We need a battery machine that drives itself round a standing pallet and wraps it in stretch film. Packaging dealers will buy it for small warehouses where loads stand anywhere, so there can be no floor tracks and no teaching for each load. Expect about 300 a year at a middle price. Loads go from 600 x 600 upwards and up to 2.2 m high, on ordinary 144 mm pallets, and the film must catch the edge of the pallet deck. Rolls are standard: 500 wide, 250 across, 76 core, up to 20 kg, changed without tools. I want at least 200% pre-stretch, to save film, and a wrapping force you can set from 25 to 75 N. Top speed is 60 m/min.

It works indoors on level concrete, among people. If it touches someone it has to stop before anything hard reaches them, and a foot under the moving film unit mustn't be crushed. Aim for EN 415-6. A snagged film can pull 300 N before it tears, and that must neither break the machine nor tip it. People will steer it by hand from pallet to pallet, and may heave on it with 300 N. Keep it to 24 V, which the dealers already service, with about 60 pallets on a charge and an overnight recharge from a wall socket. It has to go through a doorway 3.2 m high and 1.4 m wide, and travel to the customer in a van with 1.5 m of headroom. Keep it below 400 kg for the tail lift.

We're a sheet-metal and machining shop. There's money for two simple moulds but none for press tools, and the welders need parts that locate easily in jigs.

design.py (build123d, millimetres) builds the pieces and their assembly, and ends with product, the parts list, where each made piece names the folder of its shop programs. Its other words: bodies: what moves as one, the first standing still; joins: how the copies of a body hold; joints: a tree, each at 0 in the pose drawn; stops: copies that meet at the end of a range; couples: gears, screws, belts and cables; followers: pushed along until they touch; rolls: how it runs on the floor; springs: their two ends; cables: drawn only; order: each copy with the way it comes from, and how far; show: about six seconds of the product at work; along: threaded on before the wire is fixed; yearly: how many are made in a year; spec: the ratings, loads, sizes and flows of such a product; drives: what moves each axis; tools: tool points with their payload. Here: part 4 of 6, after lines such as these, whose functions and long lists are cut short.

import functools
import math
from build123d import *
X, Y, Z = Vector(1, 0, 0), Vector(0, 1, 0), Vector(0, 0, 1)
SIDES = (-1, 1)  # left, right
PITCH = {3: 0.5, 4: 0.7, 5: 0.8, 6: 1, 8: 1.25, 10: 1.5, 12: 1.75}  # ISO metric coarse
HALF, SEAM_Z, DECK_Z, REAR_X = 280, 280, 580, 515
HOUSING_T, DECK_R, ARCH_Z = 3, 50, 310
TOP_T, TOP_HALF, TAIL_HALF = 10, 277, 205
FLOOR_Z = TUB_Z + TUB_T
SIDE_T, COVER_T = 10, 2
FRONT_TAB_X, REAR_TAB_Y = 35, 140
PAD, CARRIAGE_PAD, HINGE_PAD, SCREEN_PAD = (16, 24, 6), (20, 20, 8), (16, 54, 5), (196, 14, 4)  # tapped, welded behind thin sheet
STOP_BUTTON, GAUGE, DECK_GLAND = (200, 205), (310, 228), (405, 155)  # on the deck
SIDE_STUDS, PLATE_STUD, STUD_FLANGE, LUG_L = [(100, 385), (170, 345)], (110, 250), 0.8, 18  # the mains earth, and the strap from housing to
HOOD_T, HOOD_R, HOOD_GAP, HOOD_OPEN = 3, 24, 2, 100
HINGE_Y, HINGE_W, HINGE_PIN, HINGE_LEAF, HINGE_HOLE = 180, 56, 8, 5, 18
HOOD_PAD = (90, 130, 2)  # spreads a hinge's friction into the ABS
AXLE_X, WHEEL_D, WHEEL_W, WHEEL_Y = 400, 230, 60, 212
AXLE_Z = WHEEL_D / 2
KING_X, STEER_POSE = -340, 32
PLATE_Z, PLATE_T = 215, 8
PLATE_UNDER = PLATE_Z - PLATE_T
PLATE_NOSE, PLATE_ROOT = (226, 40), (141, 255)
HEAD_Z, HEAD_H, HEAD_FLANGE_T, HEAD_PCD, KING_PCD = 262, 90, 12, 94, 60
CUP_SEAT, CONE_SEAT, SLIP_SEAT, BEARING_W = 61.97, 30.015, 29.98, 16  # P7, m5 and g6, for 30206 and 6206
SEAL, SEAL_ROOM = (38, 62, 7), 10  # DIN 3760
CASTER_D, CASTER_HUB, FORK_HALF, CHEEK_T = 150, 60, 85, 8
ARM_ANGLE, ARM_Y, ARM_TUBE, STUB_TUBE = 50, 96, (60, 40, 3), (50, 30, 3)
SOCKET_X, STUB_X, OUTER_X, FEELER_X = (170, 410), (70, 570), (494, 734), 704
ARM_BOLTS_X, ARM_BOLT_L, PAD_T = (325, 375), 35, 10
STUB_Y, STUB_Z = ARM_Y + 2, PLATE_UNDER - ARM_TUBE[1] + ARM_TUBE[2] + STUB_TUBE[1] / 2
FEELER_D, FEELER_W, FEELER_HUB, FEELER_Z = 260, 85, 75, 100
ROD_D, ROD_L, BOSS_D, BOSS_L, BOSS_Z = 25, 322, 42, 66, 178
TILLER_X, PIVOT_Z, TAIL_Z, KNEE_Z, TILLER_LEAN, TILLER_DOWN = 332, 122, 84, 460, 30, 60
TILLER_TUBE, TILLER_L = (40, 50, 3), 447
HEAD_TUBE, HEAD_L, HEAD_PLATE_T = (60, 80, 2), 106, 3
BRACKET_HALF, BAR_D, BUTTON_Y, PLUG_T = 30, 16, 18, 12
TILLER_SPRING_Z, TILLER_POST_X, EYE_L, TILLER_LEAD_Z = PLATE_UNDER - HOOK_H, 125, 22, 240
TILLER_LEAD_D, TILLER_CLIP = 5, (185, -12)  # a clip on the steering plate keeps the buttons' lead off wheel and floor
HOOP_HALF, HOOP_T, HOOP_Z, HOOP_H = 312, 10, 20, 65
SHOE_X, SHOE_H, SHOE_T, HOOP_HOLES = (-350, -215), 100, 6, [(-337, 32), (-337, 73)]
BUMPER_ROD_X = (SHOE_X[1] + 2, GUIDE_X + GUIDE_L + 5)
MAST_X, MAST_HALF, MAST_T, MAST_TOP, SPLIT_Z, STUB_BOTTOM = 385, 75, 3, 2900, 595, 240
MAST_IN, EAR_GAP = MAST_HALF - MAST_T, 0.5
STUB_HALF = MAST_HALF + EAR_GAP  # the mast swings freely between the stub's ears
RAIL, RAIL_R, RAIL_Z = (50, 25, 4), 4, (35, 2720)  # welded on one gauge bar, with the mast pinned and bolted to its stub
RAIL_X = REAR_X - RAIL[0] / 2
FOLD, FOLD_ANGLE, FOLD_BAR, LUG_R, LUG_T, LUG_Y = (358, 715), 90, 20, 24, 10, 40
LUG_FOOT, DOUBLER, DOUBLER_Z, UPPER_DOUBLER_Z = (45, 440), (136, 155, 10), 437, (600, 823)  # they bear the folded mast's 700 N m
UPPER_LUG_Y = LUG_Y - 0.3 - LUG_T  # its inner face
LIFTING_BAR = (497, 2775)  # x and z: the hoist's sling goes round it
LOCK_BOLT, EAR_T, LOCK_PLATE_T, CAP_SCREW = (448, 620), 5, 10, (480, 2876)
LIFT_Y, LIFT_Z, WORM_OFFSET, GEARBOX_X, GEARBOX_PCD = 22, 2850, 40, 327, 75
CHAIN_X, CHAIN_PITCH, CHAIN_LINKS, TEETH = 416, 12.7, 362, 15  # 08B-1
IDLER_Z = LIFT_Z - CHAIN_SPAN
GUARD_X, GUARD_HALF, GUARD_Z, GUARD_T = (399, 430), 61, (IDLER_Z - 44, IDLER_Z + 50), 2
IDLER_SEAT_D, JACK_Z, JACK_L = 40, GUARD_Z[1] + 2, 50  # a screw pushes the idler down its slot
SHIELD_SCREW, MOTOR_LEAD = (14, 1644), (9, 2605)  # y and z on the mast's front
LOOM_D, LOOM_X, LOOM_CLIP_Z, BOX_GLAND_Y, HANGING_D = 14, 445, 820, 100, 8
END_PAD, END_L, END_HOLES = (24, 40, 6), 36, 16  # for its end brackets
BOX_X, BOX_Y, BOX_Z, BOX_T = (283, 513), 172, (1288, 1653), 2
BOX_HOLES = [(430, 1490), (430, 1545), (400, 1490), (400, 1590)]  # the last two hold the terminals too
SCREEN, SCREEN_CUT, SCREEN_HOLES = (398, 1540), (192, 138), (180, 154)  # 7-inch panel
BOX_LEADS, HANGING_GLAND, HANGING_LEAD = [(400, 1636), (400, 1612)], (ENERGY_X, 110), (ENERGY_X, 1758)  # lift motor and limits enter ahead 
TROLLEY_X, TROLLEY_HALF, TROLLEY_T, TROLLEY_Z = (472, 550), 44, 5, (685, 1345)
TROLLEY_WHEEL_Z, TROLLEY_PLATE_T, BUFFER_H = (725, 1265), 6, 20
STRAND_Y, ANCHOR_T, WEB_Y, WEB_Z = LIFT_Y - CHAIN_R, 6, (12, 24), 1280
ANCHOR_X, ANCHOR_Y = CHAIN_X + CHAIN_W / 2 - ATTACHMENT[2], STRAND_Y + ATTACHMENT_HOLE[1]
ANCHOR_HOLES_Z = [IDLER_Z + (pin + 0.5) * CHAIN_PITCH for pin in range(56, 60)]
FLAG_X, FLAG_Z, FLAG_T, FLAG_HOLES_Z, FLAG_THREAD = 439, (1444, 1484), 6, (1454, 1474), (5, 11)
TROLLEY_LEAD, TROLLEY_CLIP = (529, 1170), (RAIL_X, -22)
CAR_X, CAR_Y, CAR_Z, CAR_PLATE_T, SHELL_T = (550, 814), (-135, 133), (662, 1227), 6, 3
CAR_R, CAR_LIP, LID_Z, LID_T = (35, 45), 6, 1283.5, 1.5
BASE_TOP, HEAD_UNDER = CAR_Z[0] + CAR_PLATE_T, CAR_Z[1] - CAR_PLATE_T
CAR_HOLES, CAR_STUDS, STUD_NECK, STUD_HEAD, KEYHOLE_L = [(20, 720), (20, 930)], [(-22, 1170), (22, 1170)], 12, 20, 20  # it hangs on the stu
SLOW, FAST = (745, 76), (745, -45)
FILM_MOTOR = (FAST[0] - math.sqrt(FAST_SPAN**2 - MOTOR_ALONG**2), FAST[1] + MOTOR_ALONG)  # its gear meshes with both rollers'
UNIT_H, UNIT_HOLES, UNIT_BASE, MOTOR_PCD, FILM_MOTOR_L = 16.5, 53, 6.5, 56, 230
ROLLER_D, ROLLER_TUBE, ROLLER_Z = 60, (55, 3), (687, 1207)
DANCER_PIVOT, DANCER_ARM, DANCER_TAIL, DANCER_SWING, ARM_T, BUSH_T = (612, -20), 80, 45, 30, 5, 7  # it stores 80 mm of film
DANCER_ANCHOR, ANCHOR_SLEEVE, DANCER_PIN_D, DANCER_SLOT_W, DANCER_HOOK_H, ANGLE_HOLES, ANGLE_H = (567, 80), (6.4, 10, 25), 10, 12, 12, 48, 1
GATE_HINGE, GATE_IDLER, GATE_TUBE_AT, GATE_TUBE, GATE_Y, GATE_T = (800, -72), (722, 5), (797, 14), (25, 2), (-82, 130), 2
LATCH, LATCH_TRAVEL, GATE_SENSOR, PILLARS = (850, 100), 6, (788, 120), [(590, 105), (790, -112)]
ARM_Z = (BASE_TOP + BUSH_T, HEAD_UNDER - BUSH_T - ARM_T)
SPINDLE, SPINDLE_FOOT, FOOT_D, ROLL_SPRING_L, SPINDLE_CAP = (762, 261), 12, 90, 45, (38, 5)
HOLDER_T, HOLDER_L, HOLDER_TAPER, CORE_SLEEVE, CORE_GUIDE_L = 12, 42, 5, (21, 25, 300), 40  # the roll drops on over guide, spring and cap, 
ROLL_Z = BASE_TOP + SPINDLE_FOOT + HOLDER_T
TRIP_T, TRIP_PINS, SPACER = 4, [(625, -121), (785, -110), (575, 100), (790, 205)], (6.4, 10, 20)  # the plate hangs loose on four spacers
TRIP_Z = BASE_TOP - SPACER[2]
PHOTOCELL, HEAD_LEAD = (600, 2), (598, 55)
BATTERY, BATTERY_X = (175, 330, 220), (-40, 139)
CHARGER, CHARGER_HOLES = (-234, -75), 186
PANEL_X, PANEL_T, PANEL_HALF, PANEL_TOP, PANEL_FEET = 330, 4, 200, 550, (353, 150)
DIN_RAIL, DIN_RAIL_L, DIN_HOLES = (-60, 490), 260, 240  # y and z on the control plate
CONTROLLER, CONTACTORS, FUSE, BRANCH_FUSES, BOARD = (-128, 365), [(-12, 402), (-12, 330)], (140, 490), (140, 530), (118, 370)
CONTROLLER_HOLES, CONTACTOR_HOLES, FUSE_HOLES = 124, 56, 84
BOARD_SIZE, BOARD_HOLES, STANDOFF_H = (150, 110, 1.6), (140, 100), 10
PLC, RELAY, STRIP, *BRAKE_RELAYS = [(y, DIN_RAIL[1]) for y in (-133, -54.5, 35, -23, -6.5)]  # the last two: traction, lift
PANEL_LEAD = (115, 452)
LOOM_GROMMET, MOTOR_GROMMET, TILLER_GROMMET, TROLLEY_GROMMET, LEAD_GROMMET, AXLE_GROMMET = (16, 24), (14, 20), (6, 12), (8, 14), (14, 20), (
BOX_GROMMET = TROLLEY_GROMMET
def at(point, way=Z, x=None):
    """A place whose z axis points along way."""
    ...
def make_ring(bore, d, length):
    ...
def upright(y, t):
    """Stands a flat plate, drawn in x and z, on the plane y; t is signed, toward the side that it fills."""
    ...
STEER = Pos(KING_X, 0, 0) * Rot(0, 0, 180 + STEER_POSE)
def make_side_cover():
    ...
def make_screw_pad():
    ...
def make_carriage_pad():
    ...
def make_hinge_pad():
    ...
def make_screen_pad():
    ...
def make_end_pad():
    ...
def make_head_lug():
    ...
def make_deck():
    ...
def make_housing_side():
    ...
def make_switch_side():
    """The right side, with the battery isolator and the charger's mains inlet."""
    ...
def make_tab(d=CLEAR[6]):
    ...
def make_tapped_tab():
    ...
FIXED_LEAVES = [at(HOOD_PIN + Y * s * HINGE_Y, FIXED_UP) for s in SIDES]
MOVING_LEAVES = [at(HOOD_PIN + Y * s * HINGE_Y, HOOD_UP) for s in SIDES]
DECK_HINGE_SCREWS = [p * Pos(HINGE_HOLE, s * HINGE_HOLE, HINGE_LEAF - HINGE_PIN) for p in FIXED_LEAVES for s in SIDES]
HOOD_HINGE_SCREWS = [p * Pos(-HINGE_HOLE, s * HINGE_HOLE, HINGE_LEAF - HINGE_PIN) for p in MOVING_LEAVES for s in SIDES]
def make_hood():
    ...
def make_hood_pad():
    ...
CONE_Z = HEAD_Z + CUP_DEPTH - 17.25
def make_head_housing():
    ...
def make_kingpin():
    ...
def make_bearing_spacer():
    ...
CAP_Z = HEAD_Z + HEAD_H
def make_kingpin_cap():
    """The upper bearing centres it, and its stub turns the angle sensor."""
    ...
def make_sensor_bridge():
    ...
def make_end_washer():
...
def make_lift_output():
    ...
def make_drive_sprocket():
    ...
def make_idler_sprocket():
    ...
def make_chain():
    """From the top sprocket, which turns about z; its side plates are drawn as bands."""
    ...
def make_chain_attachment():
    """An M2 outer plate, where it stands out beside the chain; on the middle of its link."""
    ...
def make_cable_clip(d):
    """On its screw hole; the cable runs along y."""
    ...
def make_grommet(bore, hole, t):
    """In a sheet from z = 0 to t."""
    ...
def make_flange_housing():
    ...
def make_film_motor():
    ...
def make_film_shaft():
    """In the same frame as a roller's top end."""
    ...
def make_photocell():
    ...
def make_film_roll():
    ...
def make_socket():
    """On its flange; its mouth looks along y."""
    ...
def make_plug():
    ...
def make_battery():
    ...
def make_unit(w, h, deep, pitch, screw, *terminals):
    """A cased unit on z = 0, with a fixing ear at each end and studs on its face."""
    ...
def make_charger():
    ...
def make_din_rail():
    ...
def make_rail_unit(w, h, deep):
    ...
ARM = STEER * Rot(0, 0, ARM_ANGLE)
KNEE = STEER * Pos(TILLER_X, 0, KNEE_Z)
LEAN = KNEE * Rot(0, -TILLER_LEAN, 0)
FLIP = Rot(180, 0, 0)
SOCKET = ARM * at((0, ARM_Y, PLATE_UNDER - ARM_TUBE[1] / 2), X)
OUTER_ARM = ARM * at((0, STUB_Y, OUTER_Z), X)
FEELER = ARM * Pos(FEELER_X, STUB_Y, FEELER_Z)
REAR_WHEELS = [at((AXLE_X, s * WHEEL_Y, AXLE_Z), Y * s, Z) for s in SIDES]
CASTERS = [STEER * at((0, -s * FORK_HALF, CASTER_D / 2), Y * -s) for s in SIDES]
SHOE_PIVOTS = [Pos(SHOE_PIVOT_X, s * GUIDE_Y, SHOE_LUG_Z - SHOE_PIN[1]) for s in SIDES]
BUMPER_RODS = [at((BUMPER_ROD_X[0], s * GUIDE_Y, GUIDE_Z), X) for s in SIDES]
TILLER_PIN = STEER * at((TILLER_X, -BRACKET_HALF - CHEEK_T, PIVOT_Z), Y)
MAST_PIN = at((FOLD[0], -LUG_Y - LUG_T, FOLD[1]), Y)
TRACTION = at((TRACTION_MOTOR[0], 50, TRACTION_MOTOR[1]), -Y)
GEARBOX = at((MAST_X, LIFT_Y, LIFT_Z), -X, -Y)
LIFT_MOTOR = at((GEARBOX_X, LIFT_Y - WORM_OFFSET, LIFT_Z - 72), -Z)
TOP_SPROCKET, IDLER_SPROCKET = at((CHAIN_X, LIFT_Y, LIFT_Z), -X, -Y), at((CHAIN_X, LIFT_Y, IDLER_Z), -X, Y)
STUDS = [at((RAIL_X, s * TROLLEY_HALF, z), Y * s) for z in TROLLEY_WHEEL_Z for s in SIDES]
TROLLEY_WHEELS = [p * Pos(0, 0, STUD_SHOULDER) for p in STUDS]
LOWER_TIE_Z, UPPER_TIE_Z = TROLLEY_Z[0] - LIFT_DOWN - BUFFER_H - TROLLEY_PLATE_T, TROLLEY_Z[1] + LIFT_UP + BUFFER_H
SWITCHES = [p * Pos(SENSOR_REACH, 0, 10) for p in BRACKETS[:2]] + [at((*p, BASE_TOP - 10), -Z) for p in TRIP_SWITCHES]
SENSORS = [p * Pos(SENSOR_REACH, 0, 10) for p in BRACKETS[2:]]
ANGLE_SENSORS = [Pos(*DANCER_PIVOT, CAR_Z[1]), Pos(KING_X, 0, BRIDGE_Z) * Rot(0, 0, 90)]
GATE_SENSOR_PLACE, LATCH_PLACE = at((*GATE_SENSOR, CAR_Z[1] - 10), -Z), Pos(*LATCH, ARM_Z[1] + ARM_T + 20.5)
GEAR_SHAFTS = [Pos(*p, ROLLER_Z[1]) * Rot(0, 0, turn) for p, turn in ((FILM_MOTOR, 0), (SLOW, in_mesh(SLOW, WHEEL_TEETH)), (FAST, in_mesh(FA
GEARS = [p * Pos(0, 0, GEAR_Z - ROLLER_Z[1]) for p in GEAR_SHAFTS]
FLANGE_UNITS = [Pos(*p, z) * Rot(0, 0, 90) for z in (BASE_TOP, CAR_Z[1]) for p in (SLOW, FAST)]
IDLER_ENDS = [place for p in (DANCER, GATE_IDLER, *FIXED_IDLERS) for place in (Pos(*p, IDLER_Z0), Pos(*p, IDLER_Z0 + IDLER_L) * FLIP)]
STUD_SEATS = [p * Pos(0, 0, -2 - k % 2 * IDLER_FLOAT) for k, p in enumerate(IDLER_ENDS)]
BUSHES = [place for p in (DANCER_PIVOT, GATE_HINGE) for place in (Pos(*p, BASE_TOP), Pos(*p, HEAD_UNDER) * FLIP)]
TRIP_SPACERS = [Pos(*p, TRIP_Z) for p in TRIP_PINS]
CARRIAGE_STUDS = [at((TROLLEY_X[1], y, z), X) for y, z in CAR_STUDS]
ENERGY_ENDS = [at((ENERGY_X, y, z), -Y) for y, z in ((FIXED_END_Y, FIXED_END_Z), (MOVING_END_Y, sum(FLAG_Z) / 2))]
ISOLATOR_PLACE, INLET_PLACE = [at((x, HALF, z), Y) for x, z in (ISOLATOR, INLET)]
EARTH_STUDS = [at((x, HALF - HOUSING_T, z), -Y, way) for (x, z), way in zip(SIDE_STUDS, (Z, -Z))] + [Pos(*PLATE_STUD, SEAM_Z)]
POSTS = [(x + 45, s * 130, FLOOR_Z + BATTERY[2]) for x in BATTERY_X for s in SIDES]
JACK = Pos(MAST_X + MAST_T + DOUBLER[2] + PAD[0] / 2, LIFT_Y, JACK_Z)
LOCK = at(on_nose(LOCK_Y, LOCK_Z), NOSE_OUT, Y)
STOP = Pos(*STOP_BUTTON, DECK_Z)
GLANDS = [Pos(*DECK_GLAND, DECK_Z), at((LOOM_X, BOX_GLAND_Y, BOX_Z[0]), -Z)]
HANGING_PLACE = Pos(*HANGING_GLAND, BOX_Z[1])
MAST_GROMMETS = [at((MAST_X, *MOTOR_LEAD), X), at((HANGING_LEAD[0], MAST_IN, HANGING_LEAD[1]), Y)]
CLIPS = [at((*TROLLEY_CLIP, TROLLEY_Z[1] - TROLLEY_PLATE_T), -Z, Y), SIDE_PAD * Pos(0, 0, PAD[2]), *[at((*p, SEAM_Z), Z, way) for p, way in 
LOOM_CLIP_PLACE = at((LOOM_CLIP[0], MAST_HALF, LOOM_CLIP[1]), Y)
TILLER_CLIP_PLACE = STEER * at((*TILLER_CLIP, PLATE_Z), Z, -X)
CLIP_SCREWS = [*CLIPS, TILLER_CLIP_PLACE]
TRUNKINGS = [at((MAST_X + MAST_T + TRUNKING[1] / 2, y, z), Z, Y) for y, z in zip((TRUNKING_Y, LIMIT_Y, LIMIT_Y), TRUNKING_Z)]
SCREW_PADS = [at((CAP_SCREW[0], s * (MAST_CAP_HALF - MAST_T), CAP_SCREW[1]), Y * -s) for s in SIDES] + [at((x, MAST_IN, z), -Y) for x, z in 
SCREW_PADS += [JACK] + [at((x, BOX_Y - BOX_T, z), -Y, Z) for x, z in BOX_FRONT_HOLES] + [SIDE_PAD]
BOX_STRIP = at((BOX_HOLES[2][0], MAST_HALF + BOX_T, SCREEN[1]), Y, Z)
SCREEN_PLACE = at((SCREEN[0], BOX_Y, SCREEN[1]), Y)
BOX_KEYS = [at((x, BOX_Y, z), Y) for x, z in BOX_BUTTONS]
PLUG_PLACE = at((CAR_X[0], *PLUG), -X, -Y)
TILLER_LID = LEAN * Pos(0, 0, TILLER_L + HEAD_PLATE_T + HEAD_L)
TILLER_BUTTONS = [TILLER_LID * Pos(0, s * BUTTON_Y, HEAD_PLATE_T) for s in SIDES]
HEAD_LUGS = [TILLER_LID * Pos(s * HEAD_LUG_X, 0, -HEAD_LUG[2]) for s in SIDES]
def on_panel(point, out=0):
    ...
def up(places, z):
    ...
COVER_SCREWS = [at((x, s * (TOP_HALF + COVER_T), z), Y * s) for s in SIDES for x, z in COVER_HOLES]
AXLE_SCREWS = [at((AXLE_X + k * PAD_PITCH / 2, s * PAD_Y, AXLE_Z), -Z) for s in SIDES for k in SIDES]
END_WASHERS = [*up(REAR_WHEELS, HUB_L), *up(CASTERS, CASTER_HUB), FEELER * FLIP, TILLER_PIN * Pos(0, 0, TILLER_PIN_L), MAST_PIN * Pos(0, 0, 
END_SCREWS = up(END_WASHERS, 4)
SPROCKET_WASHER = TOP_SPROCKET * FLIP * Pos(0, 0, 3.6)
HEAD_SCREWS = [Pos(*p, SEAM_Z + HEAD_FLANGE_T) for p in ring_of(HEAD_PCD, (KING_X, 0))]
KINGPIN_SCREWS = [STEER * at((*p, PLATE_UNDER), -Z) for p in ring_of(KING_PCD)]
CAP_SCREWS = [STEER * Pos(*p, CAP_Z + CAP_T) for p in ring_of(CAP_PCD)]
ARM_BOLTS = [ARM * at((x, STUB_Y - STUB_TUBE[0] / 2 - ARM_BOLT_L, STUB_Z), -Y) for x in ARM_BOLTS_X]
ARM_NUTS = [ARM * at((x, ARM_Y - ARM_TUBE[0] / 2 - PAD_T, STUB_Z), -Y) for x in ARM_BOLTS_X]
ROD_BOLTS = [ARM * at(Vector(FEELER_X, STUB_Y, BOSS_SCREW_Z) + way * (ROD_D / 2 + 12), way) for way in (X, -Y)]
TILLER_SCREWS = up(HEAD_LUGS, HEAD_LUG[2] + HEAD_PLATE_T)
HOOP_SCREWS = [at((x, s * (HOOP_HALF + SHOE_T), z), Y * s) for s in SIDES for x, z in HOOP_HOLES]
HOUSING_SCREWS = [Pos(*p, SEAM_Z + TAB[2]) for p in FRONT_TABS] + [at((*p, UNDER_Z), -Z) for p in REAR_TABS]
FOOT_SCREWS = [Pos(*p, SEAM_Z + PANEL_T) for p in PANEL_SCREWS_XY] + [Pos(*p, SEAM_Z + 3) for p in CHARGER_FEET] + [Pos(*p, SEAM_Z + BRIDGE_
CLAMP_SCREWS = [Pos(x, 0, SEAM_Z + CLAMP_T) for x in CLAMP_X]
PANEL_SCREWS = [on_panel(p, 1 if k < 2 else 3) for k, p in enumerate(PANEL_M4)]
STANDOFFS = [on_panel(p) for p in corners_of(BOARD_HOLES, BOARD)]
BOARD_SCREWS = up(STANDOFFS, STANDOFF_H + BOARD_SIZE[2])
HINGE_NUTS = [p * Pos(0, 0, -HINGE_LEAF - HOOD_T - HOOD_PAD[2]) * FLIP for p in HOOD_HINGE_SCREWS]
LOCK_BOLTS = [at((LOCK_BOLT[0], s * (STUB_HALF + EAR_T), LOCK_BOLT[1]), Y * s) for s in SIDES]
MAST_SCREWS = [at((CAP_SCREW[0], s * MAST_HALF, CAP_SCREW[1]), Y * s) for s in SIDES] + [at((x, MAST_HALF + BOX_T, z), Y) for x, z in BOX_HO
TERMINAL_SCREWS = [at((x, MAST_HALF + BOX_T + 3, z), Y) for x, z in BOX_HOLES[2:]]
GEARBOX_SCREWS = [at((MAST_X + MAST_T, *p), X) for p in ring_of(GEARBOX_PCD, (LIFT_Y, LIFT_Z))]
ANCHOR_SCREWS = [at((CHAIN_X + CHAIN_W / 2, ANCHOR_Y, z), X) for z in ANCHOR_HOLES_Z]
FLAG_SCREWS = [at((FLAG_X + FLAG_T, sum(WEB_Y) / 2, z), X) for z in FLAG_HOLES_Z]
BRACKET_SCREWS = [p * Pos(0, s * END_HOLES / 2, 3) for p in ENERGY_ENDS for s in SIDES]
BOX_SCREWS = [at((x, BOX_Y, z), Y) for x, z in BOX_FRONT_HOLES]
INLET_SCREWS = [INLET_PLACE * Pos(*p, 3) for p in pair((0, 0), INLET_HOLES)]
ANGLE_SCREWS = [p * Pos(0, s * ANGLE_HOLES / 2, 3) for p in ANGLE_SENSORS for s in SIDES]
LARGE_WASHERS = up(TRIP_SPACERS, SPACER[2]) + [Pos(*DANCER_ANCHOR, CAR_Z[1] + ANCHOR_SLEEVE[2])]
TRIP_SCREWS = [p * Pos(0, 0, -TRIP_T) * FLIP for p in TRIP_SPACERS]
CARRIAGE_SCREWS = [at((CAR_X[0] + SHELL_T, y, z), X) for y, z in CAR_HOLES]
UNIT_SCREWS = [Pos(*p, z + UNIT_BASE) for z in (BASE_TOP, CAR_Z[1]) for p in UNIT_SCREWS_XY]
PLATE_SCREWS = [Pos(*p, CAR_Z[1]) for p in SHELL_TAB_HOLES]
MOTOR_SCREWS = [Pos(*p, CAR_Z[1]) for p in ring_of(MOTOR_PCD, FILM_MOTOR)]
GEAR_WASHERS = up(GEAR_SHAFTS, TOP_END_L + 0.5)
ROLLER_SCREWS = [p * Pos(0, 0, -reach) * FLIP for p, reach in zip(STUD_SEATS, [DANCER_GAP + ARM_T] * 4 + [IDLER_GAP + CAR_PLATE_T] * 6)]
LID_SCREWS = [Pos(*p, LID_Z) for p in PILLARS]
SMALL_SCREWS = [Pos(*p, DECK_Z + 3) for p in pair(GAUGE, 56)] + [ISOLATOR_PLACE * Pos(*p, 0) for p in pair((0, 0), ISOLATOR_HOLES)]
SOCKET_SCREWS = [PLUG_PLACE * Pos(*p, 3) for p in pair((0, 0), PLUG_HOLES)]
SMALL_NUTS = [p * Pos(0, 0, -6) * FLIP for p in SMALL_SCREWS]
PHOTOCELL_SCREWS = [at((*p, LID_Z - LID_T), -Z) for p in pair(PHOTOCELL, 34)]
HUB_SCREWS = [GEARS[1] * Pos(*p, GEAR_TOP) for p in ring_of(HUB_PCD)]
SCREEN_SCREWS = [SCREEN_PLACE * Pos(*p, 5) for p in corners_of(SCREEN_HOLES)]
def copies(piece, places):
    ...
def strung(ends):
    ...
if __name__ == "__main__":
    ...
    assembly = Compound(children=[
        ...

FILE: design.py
        *copies(make_lower_rail(), [at((RAIL_X, s * (STUB_HALF - MAST_T), RAIL_Z[0]), Z, X * -s) for s in SIDES]),  # Lower rail
        *copies(make_rail_tie(), [Pos(RAIL_X, 0, z) for z in (LOWER_TIE_Z, UPPER_TIE_Z)]),  # Rail tie
        *copies(make_lower_lug(), [upright(s * LUG_Y, s * LUG_T) for s in SIDES]),  # Lower lug
        at((FOLD[0] - 41, 0, FOLD[1] - LUG_R - FOLD_BAR / 2), Y) * make_fold_stop(),  # Fold stop-1
        *copies(make_ear(), [upright(s * STUB_HALF, s * EAR_T) for s in SIDES]),  # Ear
        *copies(make_side_cover(), [upright(s * TOP_HALF, s * COVER_T) for s in SIDES]),  # Side cover
        *copies(make_button_screw(6, 10), COVER_SCREWS),  # Cover screw

        Pos(AXLE_X, 0, AXLE_Z) * make_transaxle(),  # Transaxle-1
        TRACTION * make_traction_motor(),  # Traction motor-1
        TRACTION * make_traction_brake(),  # Traction brake-1
        *copies(make_half_shaft(), REAR_WHEELS),  # Half shaft
        *copies(make_cap_screw(8, 35), AXLE_SCREWS),  # Axle screw
        *copies(make_key(*WHEEL_KEY), REAR_WHEELS),  # Wheel key
        *copies(make_wheel_centre(), REAR_WHEELS),  # Rear wheel
        *copies(make_tread(WHEEL_D, WHEEL_D - 30, 6, 6 + WHEEL_W, 8), REAR_WHEELS),  # Rear tread
        *copies(make_end_washer(), END_WASHERS),  # End washer
        *copies(make_button_screw(8, 16), END_SCREWS),  # End screw

        Pos(KING_X, 0, HEAD_Z) * make_head_housing(),  # Head housing-1
        *copies(make_cap_screw(8, 20), HEAD_SCREWS),  # Head screw
        Pos(KING_X, 0, CONE_Z) * make_cup(),  # Taper bearing cup-1
        Pos(KING_X, 0, CONE_Z) * make_cone(),  # Taper bearing cone-1
        Pos(KING_X, 0, HEAD_Z) * make_ring(*SEAL),  # Head seal-1
        Pos(KING_X, 0, HEAD_Z + HEAD_H - BEARING_W) * make_ring(40.4, 62, BEARING_W),  # Head bearing outer ring-1
        Pos(KING_X, 0, HEAD_Z + HEAD_H - BEARING_W) * make_ring(30, 40.3, BEARING_W),  # Head bearing inner ring-1
        STEER * Pos(0, 0, PLATE_Z) * make_kingpin(),  # Kingpin-1
        *copies(make_cap_screw(8, 16), KINGPIN_SCREWS),  # Kingpin screw
        Pos(KING_X, 0, CONE_Z + BEARING_W) * make_bearing_spacer(),  # Bearing spacer-1
        STEER * Pos(0, 0, CAP_Z) * make_kingpin_cap(),  # Kingpin cap-1
        *copies(make_cap_screw(5, 16), CAP_SCREWS),  # Cap screw
        Location() * make_sensor_bridge(),  # Sensor bridge-1
        STEER * Pos(0, 0, PLATE_UNDER) * make_steering_plate(),  # Steering plate-1
        STEER * Pos(*PLATE_NOSE, PLATE_UNDER) * Rot(0, 0, SKIRT_ANGLE) * upright(0, 6) * make_skirt(),  # Skirt-1
        *copies(make_fork_cheek(), [STEER * upright(s * FORK_HALF, -s * CHEEK_T) for s in SIDES]),  # Fork cheek
        STEER * at((0, CHEEK_T - FORK_HALF, CASTER_D / 2), Y) * make_axle_spacer(),  # Axle spacer-1
        *copies(make_tiller_cheek(), [STEER * upright(s * BRACKET_HALF, s * CHEEK_T) for s in SIDES]),  # Tiller cheek
        *copies(make_stop_bar(), [STEER * at((x, -BRACKET_HALF, z), Y) for x, z in TILLER_BARS]),  # Stop bar
        STEER * at((0, -FRONT_AXLE_L / 2, CASTER_D / 2), Y) * make_front_axle(),  # Front axle-1
        *copies(make_caster_centre(), CASTERS),  # Front wheel
        *copies(make_tread(CASTER_D, CASTER_D - 20, 5, CASTER_HUB - 5, 4), CASTERS),  # Front tread
        *copies(make_wheel_bearings(CASTER_HUB), CASTERS),  # Front wheel bearings
        strung(STEERING_SPRING_ENDS) * make_steering_spring(),  # Steering spring-1

        SOCKET * make_arm_socket(),  # Arm socket-1
        ARM * Pos(0, 0, STUB_Z) * upright(ARM_Y - ARM_TUBE[0] / 2, -PAD_T) * make_clamp_pad(),  # Clamp pad-1
        *copies(make_bolt(10, ARM_BOLT_L), ARM_BOLTS),  # Arm bolt
        *copies(make_nut(10, 16, 8.4), ARM_NUTS),  # Arm nut
        ARM * at((0, STUB_Y, STUB_Z), X) * make_arm_stub(),  # Arm stub-1
        OUTER_ARM * make_outer_arm(),  # Outer arm-1
        *copies(make_arm_cap(), [OUTER_ARM * Pos(0, 0, z) for z in (OUTER_X[0] - 3, OUTER_X[1])]),  # Arm cap
        ARM * Pos(FEELER_X, STUB_Y, BOSS_Z) * make_feeler_boss(),  # Feeler boss-1
        FEELER * make_feeler_rod(),  # Feeler rod-1
        *copies(make_bolt(8, 12), ROD_BOLTS),  # Rod bolt
        FEELER * make_feeler_rim(),  # Feeler rim-1
        FEELER * make_feeler_tyre(),  # Feeler tyre-1
        FEELER * make_wheel_bearings(FEELER_HUB),  # Feeler bearings-1

        KNEE * make_tiller_leg(),  # Tiller leg-1
        STEER * at((TILLER_X - TILLER_TUBE[0] / 2, 0, TILLER_LEAD_Z), X) * make_grommet(*TILLER_GROMMET, TILLER_TUBE[2]),  # Tiller grommet-1
        LEAN * make_tiller_shaft(),  # Tiller shaft-1
        LEAN * Pos(0, 0, TILLER_L) * make_head_floor(),  # Head floor-1
        LEAN * Pos(0, 0, TILLER_L + HEAD_PLATE_T) * make_tiller_head(),  # Tiller head-1
        *copies(make_head_lug(), HEAD_LUGS),  # Head lug
        TILLER_LID * make_head_lid(),  # Head lid-1
        *copies(make_button_screw(4, 8), TILLER_SCREWS),  # Tiller screw
        *copies(make_grip(), [LEAN, LEAN * Rot(0, 0, 180)]),  # Grip
        *copies(make_button(16, 28), TILLER_BUTTONS),  # Tiller button
        *copies(make_nut(16, 19, 3), up(TILLER_BUTTONS, -HEAD_PLATE_T - 3)),  # Tiller button nut
        STEER * Pos(TILLER_X, 0, TAIL_Z - PLUG_T) * make_tiller_plug(),  # Tiller plug-1
        STEER * Pos(TILLER_X, 0, TAIL_Z - PLUG_T) * make_tiller_foot(),  # Tiller foot-1
        *copies(make_pivot_sleeve(), [STEER * at((TILLER_X, 0.3 - BRACKET_HALF, PIVOT_Z), Y), *SHOE_PIVOTS]),  # Pivot sleeve
        STEER * Pos(TILLER_X - TILLER_TUBE[0] / 2, 0, TILLER_SPRING_Z) * upright(-2.5, 5) * make_spring_eye(),  # Spring eye-1
        TILLER_PIN * make_tiller_pin(),  # Tiller pin-1
        strung(TILLER_SPRING_ENDS) * make_tiller_spring(),  # Tiller spring-1

        Pos(0, 0, HOOP_Z) * make_hoop(),  # Hoop-1
        Location() * make_left_shoe(),  # Left shoe-1
        Location() * make_right_shoe(),  # Right shoe-1
        *copies(make_hoop_clamp(), [upright(s * (HOOP_HALF - HOOP_T), -s * SHOE_T) for s in SIDES]),  # Hoop clamp
        *copies(make_button_screw(6, 25), HOOP_SCREWS),  # Hoop screw
        *copies(make_bumper_rod(), BUMPER_RODS),  # Bumper rod
        *copies(make_bumper_pad(), up(BUMPER_RODS, SHOE_X[1] - BUMPER_ROD_X[0])),  # Bumper pad
        *copies(make_shoulder_screw(), SHOE_PIVOTS),  # Shoe screw
        *copies(make_bumper_spring(), [strung(ends) for ends in BUMPER_SPRING_ENDS]),  # Bumper spring
        *copies(make_safety_switch(), SWITCHES),  # Safety switch
        *copies(make_switch_plunger(), SWITCHES),  # Switch plunger
        *copies(make_sensor(), SENSORS),  # Sensor

        *copies(make_battery(), [Pos(x, 0, FLOOR_Z) for x in BATTERY_X]),  # Battery
        *copies(make_terminal_boot(), [Pos(*p) for p in POSTS]),  # Terminal boot
        Pos(0, 0, SEAM_Z) * make_battery_clamp(),  # Battery clamp-1
        *copies(make_buffer(), [at((x, 0, SEAM_Z), -Z) for x in BATTERY_X] + [Pos(RAIL_X, 0, LOWER_TIE_Z + TROLLEY_PLATE_T), at((RAIL_X, 0, UPPER_TIE_Z), -Z)]),  # Buffer
        *copies(make_cap_screw(8, 16), CLAMP_SCREWS),  # Clamp screw
        Pos(*CHARGER, SEAM_Z) * Rot(0, 0, 90) * make_charger(),  # Charger-1
        Location() * make_control_plate(),  # Control plate-1
        *copies(make_cap_screw(6, 12), FOOT_SCREWS),  # Foot screw
        at((PANEL_X, *PANEL_LEAD), X) * make_grommet(*LOOM_GROMMET, PANEL_T),  # Loom grommet-1
        on_panel(DIN_RAIL) * make_din_rail(),  # DIN rail-1
        on_panel(PLC) * make_rail_unit(110, 90, 68),  # PLC-1
        on_panel(RELAY) * make_rail_unit(45, 100, 90),  # Safety relay-1
        *copies(make_rail_unit(16, 80, 70), [on_panel(p) for p in BRAKE_RELAYS]),  # Brake relay
        on_panel(STRIP) * make_rail_unit(64, 48, 50),  # Terminal strip-1
        on_panel(CONTROLLER) * make_unit(110, 84, 42, CONTROLLER_HOLES, 4, *[(x, -25) for x in (-39, -13, 13, 39)]),  # Traction controller-1
        *copies(make_unit(42, 70, 55, CONTACTOR_HOLES, 4, (0, -20), (0, 20)), [on_panel(p) for p in CONTACTORS]),  # Contactor
        on_panel(FUSE) * make_unit(70, 26, 28, FUSE_HOLES, 4, (-22, 0), (22, 0)),  # Main fuse-1
        on_panel(BRANCH_FUSES) * make_unit(70, 26, 28, FUSE_HOLES, 4, *[(14 * k, 0) for k in range(-2, 3)]),  # Branch fuses-1
        *copies(make_cap_screw(4, 8), PANEL_SCREWS),  # Panel screw
        *copies(make_pillar(3, 5.5, STANDOFF_H, 6), STANDOFFS),  # Standoff
        on_panel(BOARD, STANDOFF_H) * make_drive_board(),  # Drive board-1
        *copies(make_cap_screw(3, 6), BOARD_SCREWS),  # Board screw

        Location() * make_deck(),  # Deck-1
        upright(-HALF, HOUSING_T) * make_housing_side(),  # Housing side-1
        upright(HALF, -HOUSING_T) * make_switch_side(),  # Switch side-1
        ISOLATOR_PLACE * make_isolator(),  # Isolator-1
        ISOLATOR_PLACE * make_isolator_key(),  # Isolator key-1
        INLET_PLACE * make_inlet(),  # Mains inlet-1
        *copies(make_cap_screw(3, 6), INLET_SCREWS),  # Inlet screw
        INLET_PLACE * Pos(0, 0, -HOUSING_T) * make_inlet_boot(),  # Inlet boot-1
        *copies(make_earth_stud(), EARTH_STUDS),  # Earth stud
        *copies(make_earth_lug(), up(EARTH_STUDS, STUD_FLANGE)),  # Earth lug
        *copies(make_lock_nut(5), up(EARTH_STUDS, STUD_FLANGE + 1)),  # Earth nut
        *copies(make_tab(), [at((FRONT_TAB_X, s * (HALF - HOUSING_T), SEAM_Z), Z, Y * -s) for s in SIDES]),  # Tab
        *copies(make_tapped_tab(), [at((REAR_X - HOUSING_T, s * REAR_TAB_Y, SEAM_Z), Z, -X) for s in SIDES] + SHELL_TABS),  # Tapped tab
        *copies(make_hinge_pad(), [p * Pos(HINGE_HOLE, 0, -HINGE_PIN - HOUSING_T - HINGE_PAD[2]) for p in FIXED_LEAVES]),  # Hinge pad
        *copies(make_cap_screw(6, 16), HOUSING_SCREWS),  # Housing screw
        STOP * make_stop_body(),  # Stop button body-1
        STOP * make_stop_head(),  # Stop button head-1
        STOP * Pos(0, 0, -HOUSING_T - 6) * make_ring(22, 29, 6),  # Stop button nut-1
        STOP * make_stop_contacts(),  # Stop button contacts-1
        Pos(*GAUGE, DECK_Z) * make_gauge(),  # Battery gauge-1
        *copies(make_button_screw(4, 12), SMALL_SCREWS),  # Small screw
        *copies(make_lock_nut(4), SMALL_NUTS),  # Small nut
        *copies(make_gland(25, 30, LOOM_D), GLANDS),  # Cable gland
        *copies(make_nut(25, 30, 5), [p * Pos(0, 0, -t) * FLIP for p, t in zip(GLANDS, (HOUSING_T, BOX_T))]),  # Gland nut

        Location() * make_hood(),  # Hood-1
        *copies(make_hood_pad(), [p * Pos(-HINGE_HOLE, 0, -HINGE_PIN - HOOD_T - HOOD_PAD[2]) for p in MOVING_LEAVES]),  # Hood pad
        *copies(make_fixed_leaf(), FIXED_LEAVES),  # Hinge fixed leaf
        *copies(make_moving_leaf(), MOVING_LEAVES),  # Hinge moving leaf
        *copies(make_button_screw(5, 16), DECK_HINGE_SCREWS),  # Deck hinge screw
        *copies(make_button_screw(5, 20), HOOD_HINGE_SCREWS),  # Hood hinge screw
        *copies(make_lock_nut(5), HINGE_NUTS),  # Hinge nut
        LOCK * make_lock_barrel(),  # Lock barrel-1
        LOCK * make_lock_plug(),  # Lock plug-1
        LOCK * make_lock_cam(),  # Lock cam-1
        LOCK * Pos(0, 0, -HOOD_T) * FLIP * make_nut(19, 22, 3),  # Lock nut-1

        Location() * make_mast(),  # Mast-1
        at((MAST_X + MAST_T, 0, 0), X) * make_upper_doubler(),  # Upper doubler-1
        at((LIFTING_BAR[0], -MAST_IN, LIFTING_BAR[1]), Y) * make_lifting_bar(),  # Lifting bar-1
        *copies(make_upper_rail(), [at((RAIL_X, s * MAST_IN, SPLIT_Z), Z, X * -s) for s in SIDES]),  # Upper rail
        *copies(make_upper_lug(), [upright(s * UPPER_LUG_Y, s * LUG_T) for s in SIDES]),  # Upper lug
        *copies(make_lock_plate(), [Pos(LOCK_BOLT[0], 0, LOCK_BOLT[1]) * upright(s * MAST_IN, -s * LOCK_PLATE_T) for s in SIDES]),  # Lock plate
        MAST_PIN * make_mast_pin(),  # Mast pin-1
        *copies(make_bolt(10, 20), LOCK_BOLTS),  # Lock bolt
        Location() * make_mast_cap(),  # Mast cap-1
        *copies(make_screw_pad(), SCREW_PADS),  # Screw pad
        *copies(make_button_screw(6, 12), MAST_SCREWS),  # Mast screw
        *copies(make_button_screw(6, 16), TERMINAL_SCREWS),  # Terminal screw
        *copies(make_trunking(), TRUNKINGS),  # Trunking
        *copies(make_cable_clip(HANGING_D), CLIPS),  # Cable clip
        LOOM_CLIP_PLACE * make_cable_clip(LOOM_D),  # Loom clip-1
        TILLER_CLIP_PLACE * make_cable_clip(TILLER_LEAD_D),  # Tiller clip-1
        Location() * make_cable_shield(),  # Cable shield-1
        at((MAST_X + MAST_T, *SHIELD_SCREW), X) * make_shield_post(),  # Shield post-1
        *copies(make_ring(6.4, 12, 1.6), up(CLIP_SCREWS, 2)),  # Clip washer
        *copies(make_button_screw(6, 8), up(CLIP_SCREWS, 3.6)),  # Clip screw
        *copies(make_grommet(*MOTOR_GROMMET, MAST_T), MAST_GROMMETS),  # Motor grommet
        *copies(make_end_pad(), up(ENERGY_ENDS, -END_PAD[2])),  # End pad
        *copies(make_end_bracket(), ENERGY_ENDS),  # Energy chain end
        *copies(make_button_screw(4, 8), BRACKET_SCREWS),  # Bracket screw
        GEARBOX * make_lift_gearbox(),  # Lift gearbox-1
        LIFT_MOTOR * make_lift_motor(),  # Lift motor-1
        LIFT_MOTOR * Pos(0, 0, LIFT_MOTOR_L) * make_lift_brake(),  # Lift brake-1
        TOP_SPROCKET * make_lift_output(),  # Lift output-1
        *copies(make_cap_screw(6, 12), GEARBOX_SCREWS),  # Gearbox screw
        TOP_SPROCKET * make_key(*LIFT_KEY),  # Lift key-1
        TOP_SPROCKET * make_drive_sprocket(),  # Drive sprocket-1
        SPROCKET_WASHER * make_sprocket_washer(),  # Sprocket washer-1
        SPROCKET_WASHER * Pos(0, 0, 4) * make_button_screw(6, 16),  # Sprocket screw-1
        IDLER_SPROCKET * make_idler_sprocket(),  # Idler sprocket-1
        IDLER_SPROCKET * Pos(0, 0, -6) * make_ring(12, 18, 12),  # Idler sprocket ring-1
        at((MAST_X + MAST_T + DOUBLER[2], LIFT_Y, IDLER_Z), X) * make_idler_spacer(),  # Idler spacer-1
        JACK * Pos(0, 0, IDLER_Z + IDLER_SEAT_D / 2 + JACK_L - JACK_Z) * make_bolt(6, JACK_L),  # Jack screw-1
        IDLER_SPROCKET * FLIP * Pos(0, 0, 6) * make_guard_spacer(),  # Guard spacer-1
        Location() * make_chain_guard(),  # Chain guard-1
        at((GUARD_X[1], LIFT_Y, IDLER_Z), X) * make_bolt(12, 65),  # Idler bolt-1
        at((MAST_X, LIFT_Y, IDLER_Z), -X) * make_ring(13, 24, 2.5),  # Idler washer-1
        at((MAST_X - 2.5, LIFT_Y, IDLER_Z), -X) * make_lock_nut(12),  # Idler nut-1
        TOP_SPROCKET * make_chain(),  # Chain-1
        Location() * make_box_back(),  # Box back-1
        Location() * make_box_front(),  # Box front-1
        *copies(make_button_screw(6, 12), BOX_SCREWS),  # Box screw
        *copies(make_screen_pad(), [SCREEN_PLACE * Pos(0, s * SCREEN_HOLES[1] / 2, -BOX_T - SCREEN_PAD[2]) for s in SIDES]),  # Screen pad
        *copies(make_grommet(*BOX_GROMMET, MAST_T + BOX_T), [at((x, MAST_IN, z), Y) for x, z in BOX_LEADS]),  # Box grommet
        HANGING_PLACE * make_gland(16, 20, HANGING_D),  # Hanging gland-1
        HANGING_PLACE * Pos(0, 0, -BOX_T) * FLIP * make_nut(16, 22, 5),  # Hanging gland nut-1
        BOX_STRIP * make_unit(76, 36, 30, BOX_HOLES[3][1] - BOX_HOLES[2][1], 6),  # Box terminals-1
        SCREEN_PLACE * make_screen(),  # Touch screen-1
        *copies(make_button_screw(4, 12), SCREEN_SCREWS),  # Screen screw
        BOX_KEYS[0] * make_button(22, 35),  # Start button-1
        BOX_KEYS[1] * make_key_switch(),  # Key switch-1
        BOX_KEYS[2] * make_button(22, 35),  # Release button-1
        BOX_KEYS[3] * make_sounder(),  # Sounder-1
        *copies(make_ring(22, 29, 6), up(BOX_KEYS, -BOX_T - 6)),  # Button nut

        Location() * make_trolley(),  # Trolley-1

        at((TROLLEY_LEAD[0], -TROLLEY_HALF, TROLLEY_LEAD[1]), Y) * make_grommet(*TROLLEY_GROMMET, TROLLEY_T),  # Trolley grommet-1
        Pos(0, 0, TROLLEY_Z[0]) * make_trolley_foot(),  # Trolley foot-1
        *copies(make_carriage_pad(), [at((TROLLEY_X[1] - TROLLEY_T, y, z), -X) for y, z in CAR_HOLES]),  # Carriage pad
        *copies(make_carriage_stud(), CARRIAGE_STUDS),  # Carriage stud
        Pos(0, 0, TROLLEY_Z[1] - TROLLEY_PLATE_T) * make_trolley_head(),  # Trolley head-1
        upright(WEB_Y[0], WEB_Y[1] - WEB_Y[0]) * make_chain_web(),  # Chain web-1
        at((ANCHOR_X - ANCHOR_T, 0, 0), X) * make_chain_anchor(),  # Chain anchor-1
        at((FLAG_X, 0, 0), X) * make_limit_flag(),  # Limit flag-1
        *copies(make_cap_screw(5, 16), FLAG_SCREWS),  # Flag screw
        *copies(make_chain_attachment(), [at((ANCHOR_X, STRAND_Y, z + CHAIN_PITCH / 2), X) for z in ANCHOR_HOLES_Z[::2]]),  # Chain attachment
        *copies(make_cap_screw(4, 8), ANCHOR_SCREWS),  # Anchor screw
        *copies(make_trolley_stud(), STUDS),  # Trolley stud
        *copies(make_trolley_wheel(), TROLLEY_WHEELS),  # Trolley wheel
        *copies(make_ring(12, 17.1, 8), TROLLEY_WHEELS),  # Bearing inner ring
        *copies(make_ring(17.2, 28, 8), TROLLEY_WHEELS),  # Bearing outer ring

        Pos(0, 0, CAR_Z[0]) * make_carriage_base(),  # Carriage base-1
        Location() * make_carriage_shell(),  # Carriage shell-1
        Pos(0, 0, HEAD_UNDER) * make_carriage_head(),  # Carriage head-1
        Pos(*HEAD_LEAD, HEAD_UNDER) * make_grommet(*LEAD_GROMMET, CAR_PLATE_T),  # Head grommet-1
        *copies(make_cap_screw(8, 16), CARRIAGE_SCREWS),  # Carriage screw
        *copies(make_cap_screw(6, 12), PLATE_SCREWS),  # Plate screw
        *copies(make_flange_housing(), FLANGE_UNITS),  # Flange bearing
        *copies(make_ring(15, 22, UNIT_H - 1), up(FLANGE_UNITS, 1)),  # Flange bearing ring
        *copies(make_cap_screw(6, 12), UNIT_SCREWS),  # Unit screw
        *copies(make_roller_tube(), [Pos(*p, ROLLER_Z[0]) for p in (SLOW, FAST)]),  # Roller tube
        *copies(make_roller_sleeve(), [Pos(*p, ROLLER_Z[0]) for p in (SLOW, FAST)]),  # Roller sleeve
        *copies(make_roller_top_end(), GEAR_SHAFTS[1:]),  # Roller top end
        *copies(make_roller_foot_end(), [Pos(*p, ROLLER_Z[0]) * FLIP for p in (SLOW, FAST)]),  # Roller foot end
        Pos(*FILM_MOTOR, HEAD_UNDER) * make_film_motor(),  # Film motor-1
        GEAR_SHAFTS[0] * make_film_shaft(),  # Film motor shaft-1
        *copies(make_cap_screw(5, 16), MOTOR_SCREWS),  # Motor screw
        *copies(make_key(KEY_SEAT[0], KEY_SEAT[1], TOP_KEY_Z, KEY_SEAT[2]), GEAR_SHAFTS),  # Gear key
        GEARS[0] * make_motor_gear(),  # Motor gear-1
        GEARS[2] * make_pinion(),  # Pinion-1
        GEARS[1] * make_gear_wheel(),  # Gear wheel-1
        GEARS[1] * make_gear_hub(),  # Gear hub-1
        *copies(make_button_screw(4, 25), HUB_SCREWS),  # Hub screw
        *copies(make_gear_washer(), GEAR_WASHERS),  # Gear washer
        *copies(make_button_screw(5, 12), up(GEAR_WASHERS, 3)),  # Gear screw
        *copies(make_idler_tube(), IDLER_ENDS[::2]),  # Idler tube
        *copies(make_idler_plug(), IDLER_ENDS),  # Idler plug
        *copies(make_ring(10, 13.8, 6), up(IDLER_ENDS, -2)),  # Idler bearing inner ring
        *copies(make_ring(13.9, 22, 6), up(IDLER_ENDS, -2)),  # Idler bearing outer ring
        *copies(make_dancer_stud(), up(STUD_SEATS[0:4:2], -DANCER_GAP)),  # Dancer stud
        *copies(make_dancer_top_stud(), up(STUD_SEATS[1:4:2], -DANCER_GAP)),  # Dancer top stud
        *copies(make_idler_stud(), up(STUD_SEATS[4::2], -IDLER_GAP)),  # Idler stud
        *copies(make_idler_top_stud(), up(STUD_SEATS[5::2], -IDLER_GAP)),  # Idler top stud
        *copies(make_button_screw(6, 12), ROLLER_SCREWS),  # Roller screw
        *copies(make_dancer_arm(), [Pos(*DANCER_PIVOT, z) * Rot(0, 0, -DANCER_SWING / 2) for z in ARM_Z]),  # Dancer arm
        Pos(*DANCER_PIVOT, CAR_Z[0]) * make_dancer_shaft(),  # Dancer shaft-1
        Pos(*DANCER_PIN, ARM_Z[1]) * make_dancer_pin(),  # Dancer pin-1
        *copies(make_dancer_bush(), BUSHES),  # Dancer bush
        strung(DANCER_SPRING_ENDS) * make_dancer_spring(),  # Dancer spring-1
        *copies(make_ring(6.4, 18, 1.6), LARGE_WASHERS),  # Large washer
        LARGE_WASHERS[4] * Pos(0, 0, 1.6) * make_cap_screw(6, 35),  # Spring screw-1
        Pos(*DANCER_ANCHOR, CAR_Z[1]) * make_ring(*ANCHOR_SLEEVE),  # Spring sleeve-1
        *copies(make_angle_sensor(), ANGLE_SENSORS),  # Angle sensor
        *copies(make_ring(10, 18, ANGLE_H - 0.5), up(ANGLE_SENSORS, 0.5)),  # Angle sensor rotor
        *copies(make_cap_screw(4, 8), ANGLE_SCREWS),  # Angle screw
        Pos(0, 0, ARM_Z[1]) * make_gate_plate(),  # Gate plate-1
        Pos(0, 0, ARM_Z[0]) * make_lower_gate_plate(),  # Lower gate plate-1
        Location() * make_gate_skin(),  # Gate skin-1
        Pos(*GATE_TUBE_AT, ARM_Z[0] + ARM_T) * make_gate_tube(),  # Gate tube-1
        Pos(*GATE_HINGE, CAR_Z[0]) * make_gate_shaft(),  # Gate shaft-1
        GATE_SENSOR_PLACE * make_sensor(),  # Gate sensor-1
        LATCH_PLACE * make_latch_body(),  # Latch body-1
        LATCH_PLACE * make_latch_knob(),  # Latch knob-1
        Pos(*LATCH, CAR_Z[1]) * make_nut(12, 18, 6),  # Latch nut-1
        Pos(0, 0, TRIP_Z - TRIP_T) * make_trip_plate(),  # Trip plate-1
        *copies(make_ring(*SPACER), TRIP_SPACERS),  # Trip spacer
        *copies(make_button_screw(6, 35), TRIP_SCREWS),  # Trip screw
        *copies(make_lock_nut(6), up(LARGE_WASHERS[:4], 1.6)),  # Trip nut
        *copies(make_pillar(5, 8, LID_Z - LID_T - CAR_Z[1], 6), [Pos(*p, CAR_Z[1]) for p in PILLARS]),  # Pillar
        Location() * make_cover_band(),  # Cover band-1
        Pos(0, 0, LID_Z - LID_T) * make_cover_lid(),  # Cover lid-1
        *copies(make_button_screw(5, 10), LID_SCREWS),  # Lid screw
        Pos(*PHOTOCELL, LID_Z) * make_photocell(),  # Photocell-1
        *copies(make_button_screw(4, 10), PHOTOCELL_SCREWS),  # Photocell screw
        PLUG_PLACE * make_socket(),  # Carriage socket-1
        *copies(make_cap_screw(3, 6), SOCKET_SCREWS),  # Socket screw
        PLUG_PLACE * make_plug(),  # Carriage plug-1
        Pos(*SPINDLE, BASE_TOP) * make_spindle_foot(),  # Spindle foot-1
        Pos(*SPINDLE, BASE_TOP) * make_spindle(),  # Spindle-1
        *copies(make_button_screw(8, 20), [at((*SPINDLE, CAR_Z[0]), -Z), Pos(*SPINDLE, SPINDLE_TOP + SPINDLE_CAP[1])]),  # Spindle screw
        Pos(*SPINDLE, ROLL_Z - HOLDER_T) * make_core_holder(),  # Core holder-1
        Pos(*SPINDLE, CORE_SLEEVE_Z) * make_core_sleeve(),  # Core sleeve-1
        Pos(*SPINDLE, ROLL_WASHER_Z - CORE_GUIDE_L) * make_core_guide(),  # Core guide-1
        Pos(*SPINDLE, ROLL_Z) * make_film_roll(),  # Film roll-1
        Pos(*SPINDLE, ROLL_WASHER_Z) * make_ring(21, 37, 3),  # Roll washer-1
        strung(ROLL_SPRING_ENDS) * make_roll_spring(),  # Roll spring-1
        Pos(*SPINDLE, SPINDLE_TOP) * make_spindle_cap(),  # Spindle cap-1
    ])


def names(piece, *numbers):
    return [f"{piece}-{n}" for n in numbers or (1,)]


def every(*pieces):
    """All copies of pieces, each given as a name or as (name, count)."""
    return [c for p in pieces for c in (names(p) if isinstance(p, str) else names(p[0], *range(1, p[1] + 1)))]


def made(material, finish, *pieces):
    return {p: {"folder": p.lower().replace(" ", "_"), "material": material, "finish": finish} for p in pieces}


def standard(name, *pieces):
    return {p: {"bought": name, **({"finish": ZINC} if name.startswith("ISO") else {})} for p in pieces}


def bought(name, material, finish, grams, *threads):
    return {"bought": name, "material": material, "finish": finish, "grams": grams, **({"threads": list(threads)} if threads else {})}


def thread(male, d, start, end, pitch=None):
    return {"male": male, "d": d, "pitch": pitch or PITCH[d], "from": list(start), "to": list(end)}


def joined(how, first, *others):
    return [[first, other, how] for other in others]


def point(place, *local):
    return [round(v, 3) for v in (place * Pos(*local or (0, 0, 0))).position]


def way_of(place, way=Z):
    return [round(v, 5) for v in (place * Pos(Vector(way))).position - place.position]


def hinge(name, on, place, **more):
    return {"name": name, "type": "hinge", "on": on, "moves": name, "at": point(place), "axis": way_of(place), **more}


def put(copy, way=None, travel=None):
    return {"put": [copy] if isinstance(copy, str) else copy, **({"from": list(way), "travel": travel} if way else {})}


def fit(piece, places, travel, *numbers, way=Z):
    """A step for each copy, which comes along its own z axis."""
    return [put(f"{piece}-{n}", way_of(places[n - 1], way), travel) for n in numbers or range(1, len(places) + 1)]


def group(name, *steps):
    return {"group": name, "steps": list(steps)}


def sided(piece, travel, first=1):
    return [put(f"{piece}-{first + k}", Y * s, travel) for k, s in enumerate(SIDES)]


def alike(piece, way, travel, *numbers):
    return [put(c, way, travel) for c in names(piece, *numbers)]


def end_fixing(n):
    return [*fit("End washer", END_WASHERS, 20, n), *fit("End screw", END_SCREWS, 30, n)]


def bearing(n, kind="Bearing"):
    return [f"{kind} inner ring-{n}", f"{kind} outer ring-{n}"]


def slide(name, on, place, way, travel, **more):
    return {"name": name, "type": "slide", "on": on, "moves": name, "at": point(place), "axis": way_of(place, way), "range": [0, travel], **more}


STEEL, CHARCOAL, YELLOW, BLACK, ZINC = "mild steel S235", "#484d50 paint", "#ffa408 paint", "#1d1f21 paint", "zinc steel"
TRANSAXLE = "gear motor 24 V 400 W, 36:1, as a transaxle with differential, pulse sensor and 4 N m spring brake with varistor"
REAR_WHEEL = "drive wheel 230 x 60, grey polyurethane on bright-plated cast iron, bore 20, keyway 6"
FRONT_WHEEL = "polyurethane wheel 150 x 50, bore 20, ball-bearing, cast iron, 600 kg"
FEELER_WHEEL = "sack-truck wheel 3.00-4 with block tread and split rim, bore 20"
LIFT_UNIT = "worm gearbox size 40, 60:1, with motor 24 V 200 W 1600 rpm, Hall encoder and spring brake with varistor"
FILM_UNIT = "planetary gear motor 24 V 200 W, 98 rpm, 16 N m"
CHAIN = f"roller chain 08B-1, {CHAIN_LINKS} pitches, with two M2 attachment plates"
STOP_UNIT = "emergency stop button 22 mm, 40 mm head, twist release, 2 NC, with collar"
TAPER_BEARING = "tapered roller bearing 30206, greased"
CAM_LOCK, TORQUE_HINGE = "cam lock 19 x 20, cam 45", "torque hinge 56 x 56, 5 N m, stop at 100 degrees"
GLAND, SMALL_GLAND, CONNECTOR = "loom gland M25 x 1.5 with lock nut", "loom gland M16 x 1.5 with lock nut", "latching 12-pole connector, size 3A, 10 A a pole, keyed, angled bulkhead housing and straight hood"
SAFETY_SWITCH = "plunger limit switch M12 x 1, 2 NC positive opening, trips at 2 of 10 mm, side cable outlet, with lock nut"
ANGLE_SENSOR, INDEX_PLUNGER = "hollow-shaft Hall angle sensor, 0 to 10 V, bore 10 with clamp ring", "index plunger M12x1.5, pin 6, travel 6, no rest position"
TILLER_BUTTON, BATTERY_SWITCH = "push button 16 mm, 2 NO, 24 V, with back nut", "battery isolator 100 A, with removable key"

# Tabs and pads take the colour of the weldment that they are in
PIECES = {
    **made(STEEL, CHARCOAL, "Top plate", "Tub", "Side plate", "Nose rib", "Hanger", "Axle foot", "Battery stop", "Ballast", "Stop peg", "Post", "High post", "Sensor bracket", "Lock keeper", "Bumper guide", "Shoe lug", "Mast stub", "Doubler", "Lower rail", "Rail tie", "Ear", "Side cover"),
    **made(STEEL, CHARCOAL, "Screw pad", "Carriage pad", "Hinge pad", "End pad", "Head lug", "Switch side", "Upper doubler", "Lifting bar", "Chain web", "Limit flag", "Carriage stud"),
    **made("aluminium 5052-H32", CHARCOAL, "Trip plate"),
    **made(STEEL, CHARCOAL, "Steering plate", "Skirt", "Fork cheek", "Axle spacer", "Stop bar", "Arm socket", "Clamp pad", "Arm stub", "Outer arm", "Arm cap", "Feeler boss", "Left shoe", "Right shoe"),
    **made(STEEL, CHARCOAL, "Tiller leg", "Tiller shaft", "Head floor", "Tiller head", "Head lid", "Grip", "Tiller plug", "Pivot sleeve", "Spring eye"),
    **made(STEEL, CHARCOAL, "Deck", "Housing side", "Tab", "Tapped tab", "Mast", "Upper rail", "Lock plate", "Mast cap", "Trolley", "Trolley foot", "Trolley head", "Chain anchor", "Trolley stud"),
    **made(STEEL, BLACK, "Lower lug", "Upper lug", "Fold stop", "Tiller cheek"),
    **made(STEEL, YELLOW, "Box back", "Box front", "Screen pad", "Spindle foot", "Carriage base", "Carriage shell", "Carriage head", "Cover band", "Cover lid", "Gate plate", "Lower gate plate", "Gate skin", "Gate tube", "Gate shaft"),
    **made(STEEL, ZINC, "Sprocket washer", "Guard spacer", "Chain guard", "Hood pad", "Gear hub", "Bumper rod", "Bumper pad", "Bearing spacer"),
    **made(STEEL, ZINC, "End washer", "Gear washer", "Kingpin cap", "Head housing", "Hoop clamp", "Battery clamp", "Control plate", "Idler spacer", "Tiller foot", "Roller top end", "Roller foot end", "Dancer arm", "Dancer shaft", "Dancer pin", "Dancer stud", "Idler stud"),
    **made(STEEL, ZINC, "Dancer top stud", "Idler top stud", "Sensor bridge", "Cable shield", "Shield post", "Core sleeve", "Spindle cap"),
    **made("steel C45", ZINC, "Kingpin", "Front axle", "Feeler rod", "Tiller pin", "Mast pin", "Spindle", "Pinion", "Motor gear"),
    **made(STEEL, "steel", "Roller tube"),
    **made("acetal (POM)", "#e6dfc8 plastic", "Trolley wheel", "Gear wheel", "Dancer bush", "Core holder", "Core guide"),
    **made("spring steel", "blackened steel", "Steering spring", "Tiller spring", "Bumper spring", "Dancer spring", "Roll spring"),
    **made("aluminium 6061-T6", "aluminium", "Idler tube", "Idler plug"),
    **made("rubber NBR", "black rubber", "Roller sleeve"),
    **made("PP", "#17191a plastic", "Hoop"),
    **made("ABS", "#ffae0a plastic", "Hood"),
    **made("FR4", "green", "Drive board"),
    **standard("ISO4762 M3x6", "Board screw", "Inlet screw", "Socket screw"),
    **standard("ISO4762 M4x8", "Panel screw", "Angle screw", "Anchor screw"),
    **standard("ISO4762 M5x16", "Motor screw", "Flag screw", "Cap screw"),
    **standard("ISO4762 M6x12", "Foot screw", "Gearbox screw", "Plate screw", "Unit screw"),
    **standard("ISO4762 M6x16", "Housing screw"),
    **standard("ISO4762 M6x35", "Spring screw"),
    **standard("ISO4762 M8x16", "Kingpin screw", "Clamp screw", "Carriage screw"),
    **standard("ISO4762 M8x20", "Head screw"),
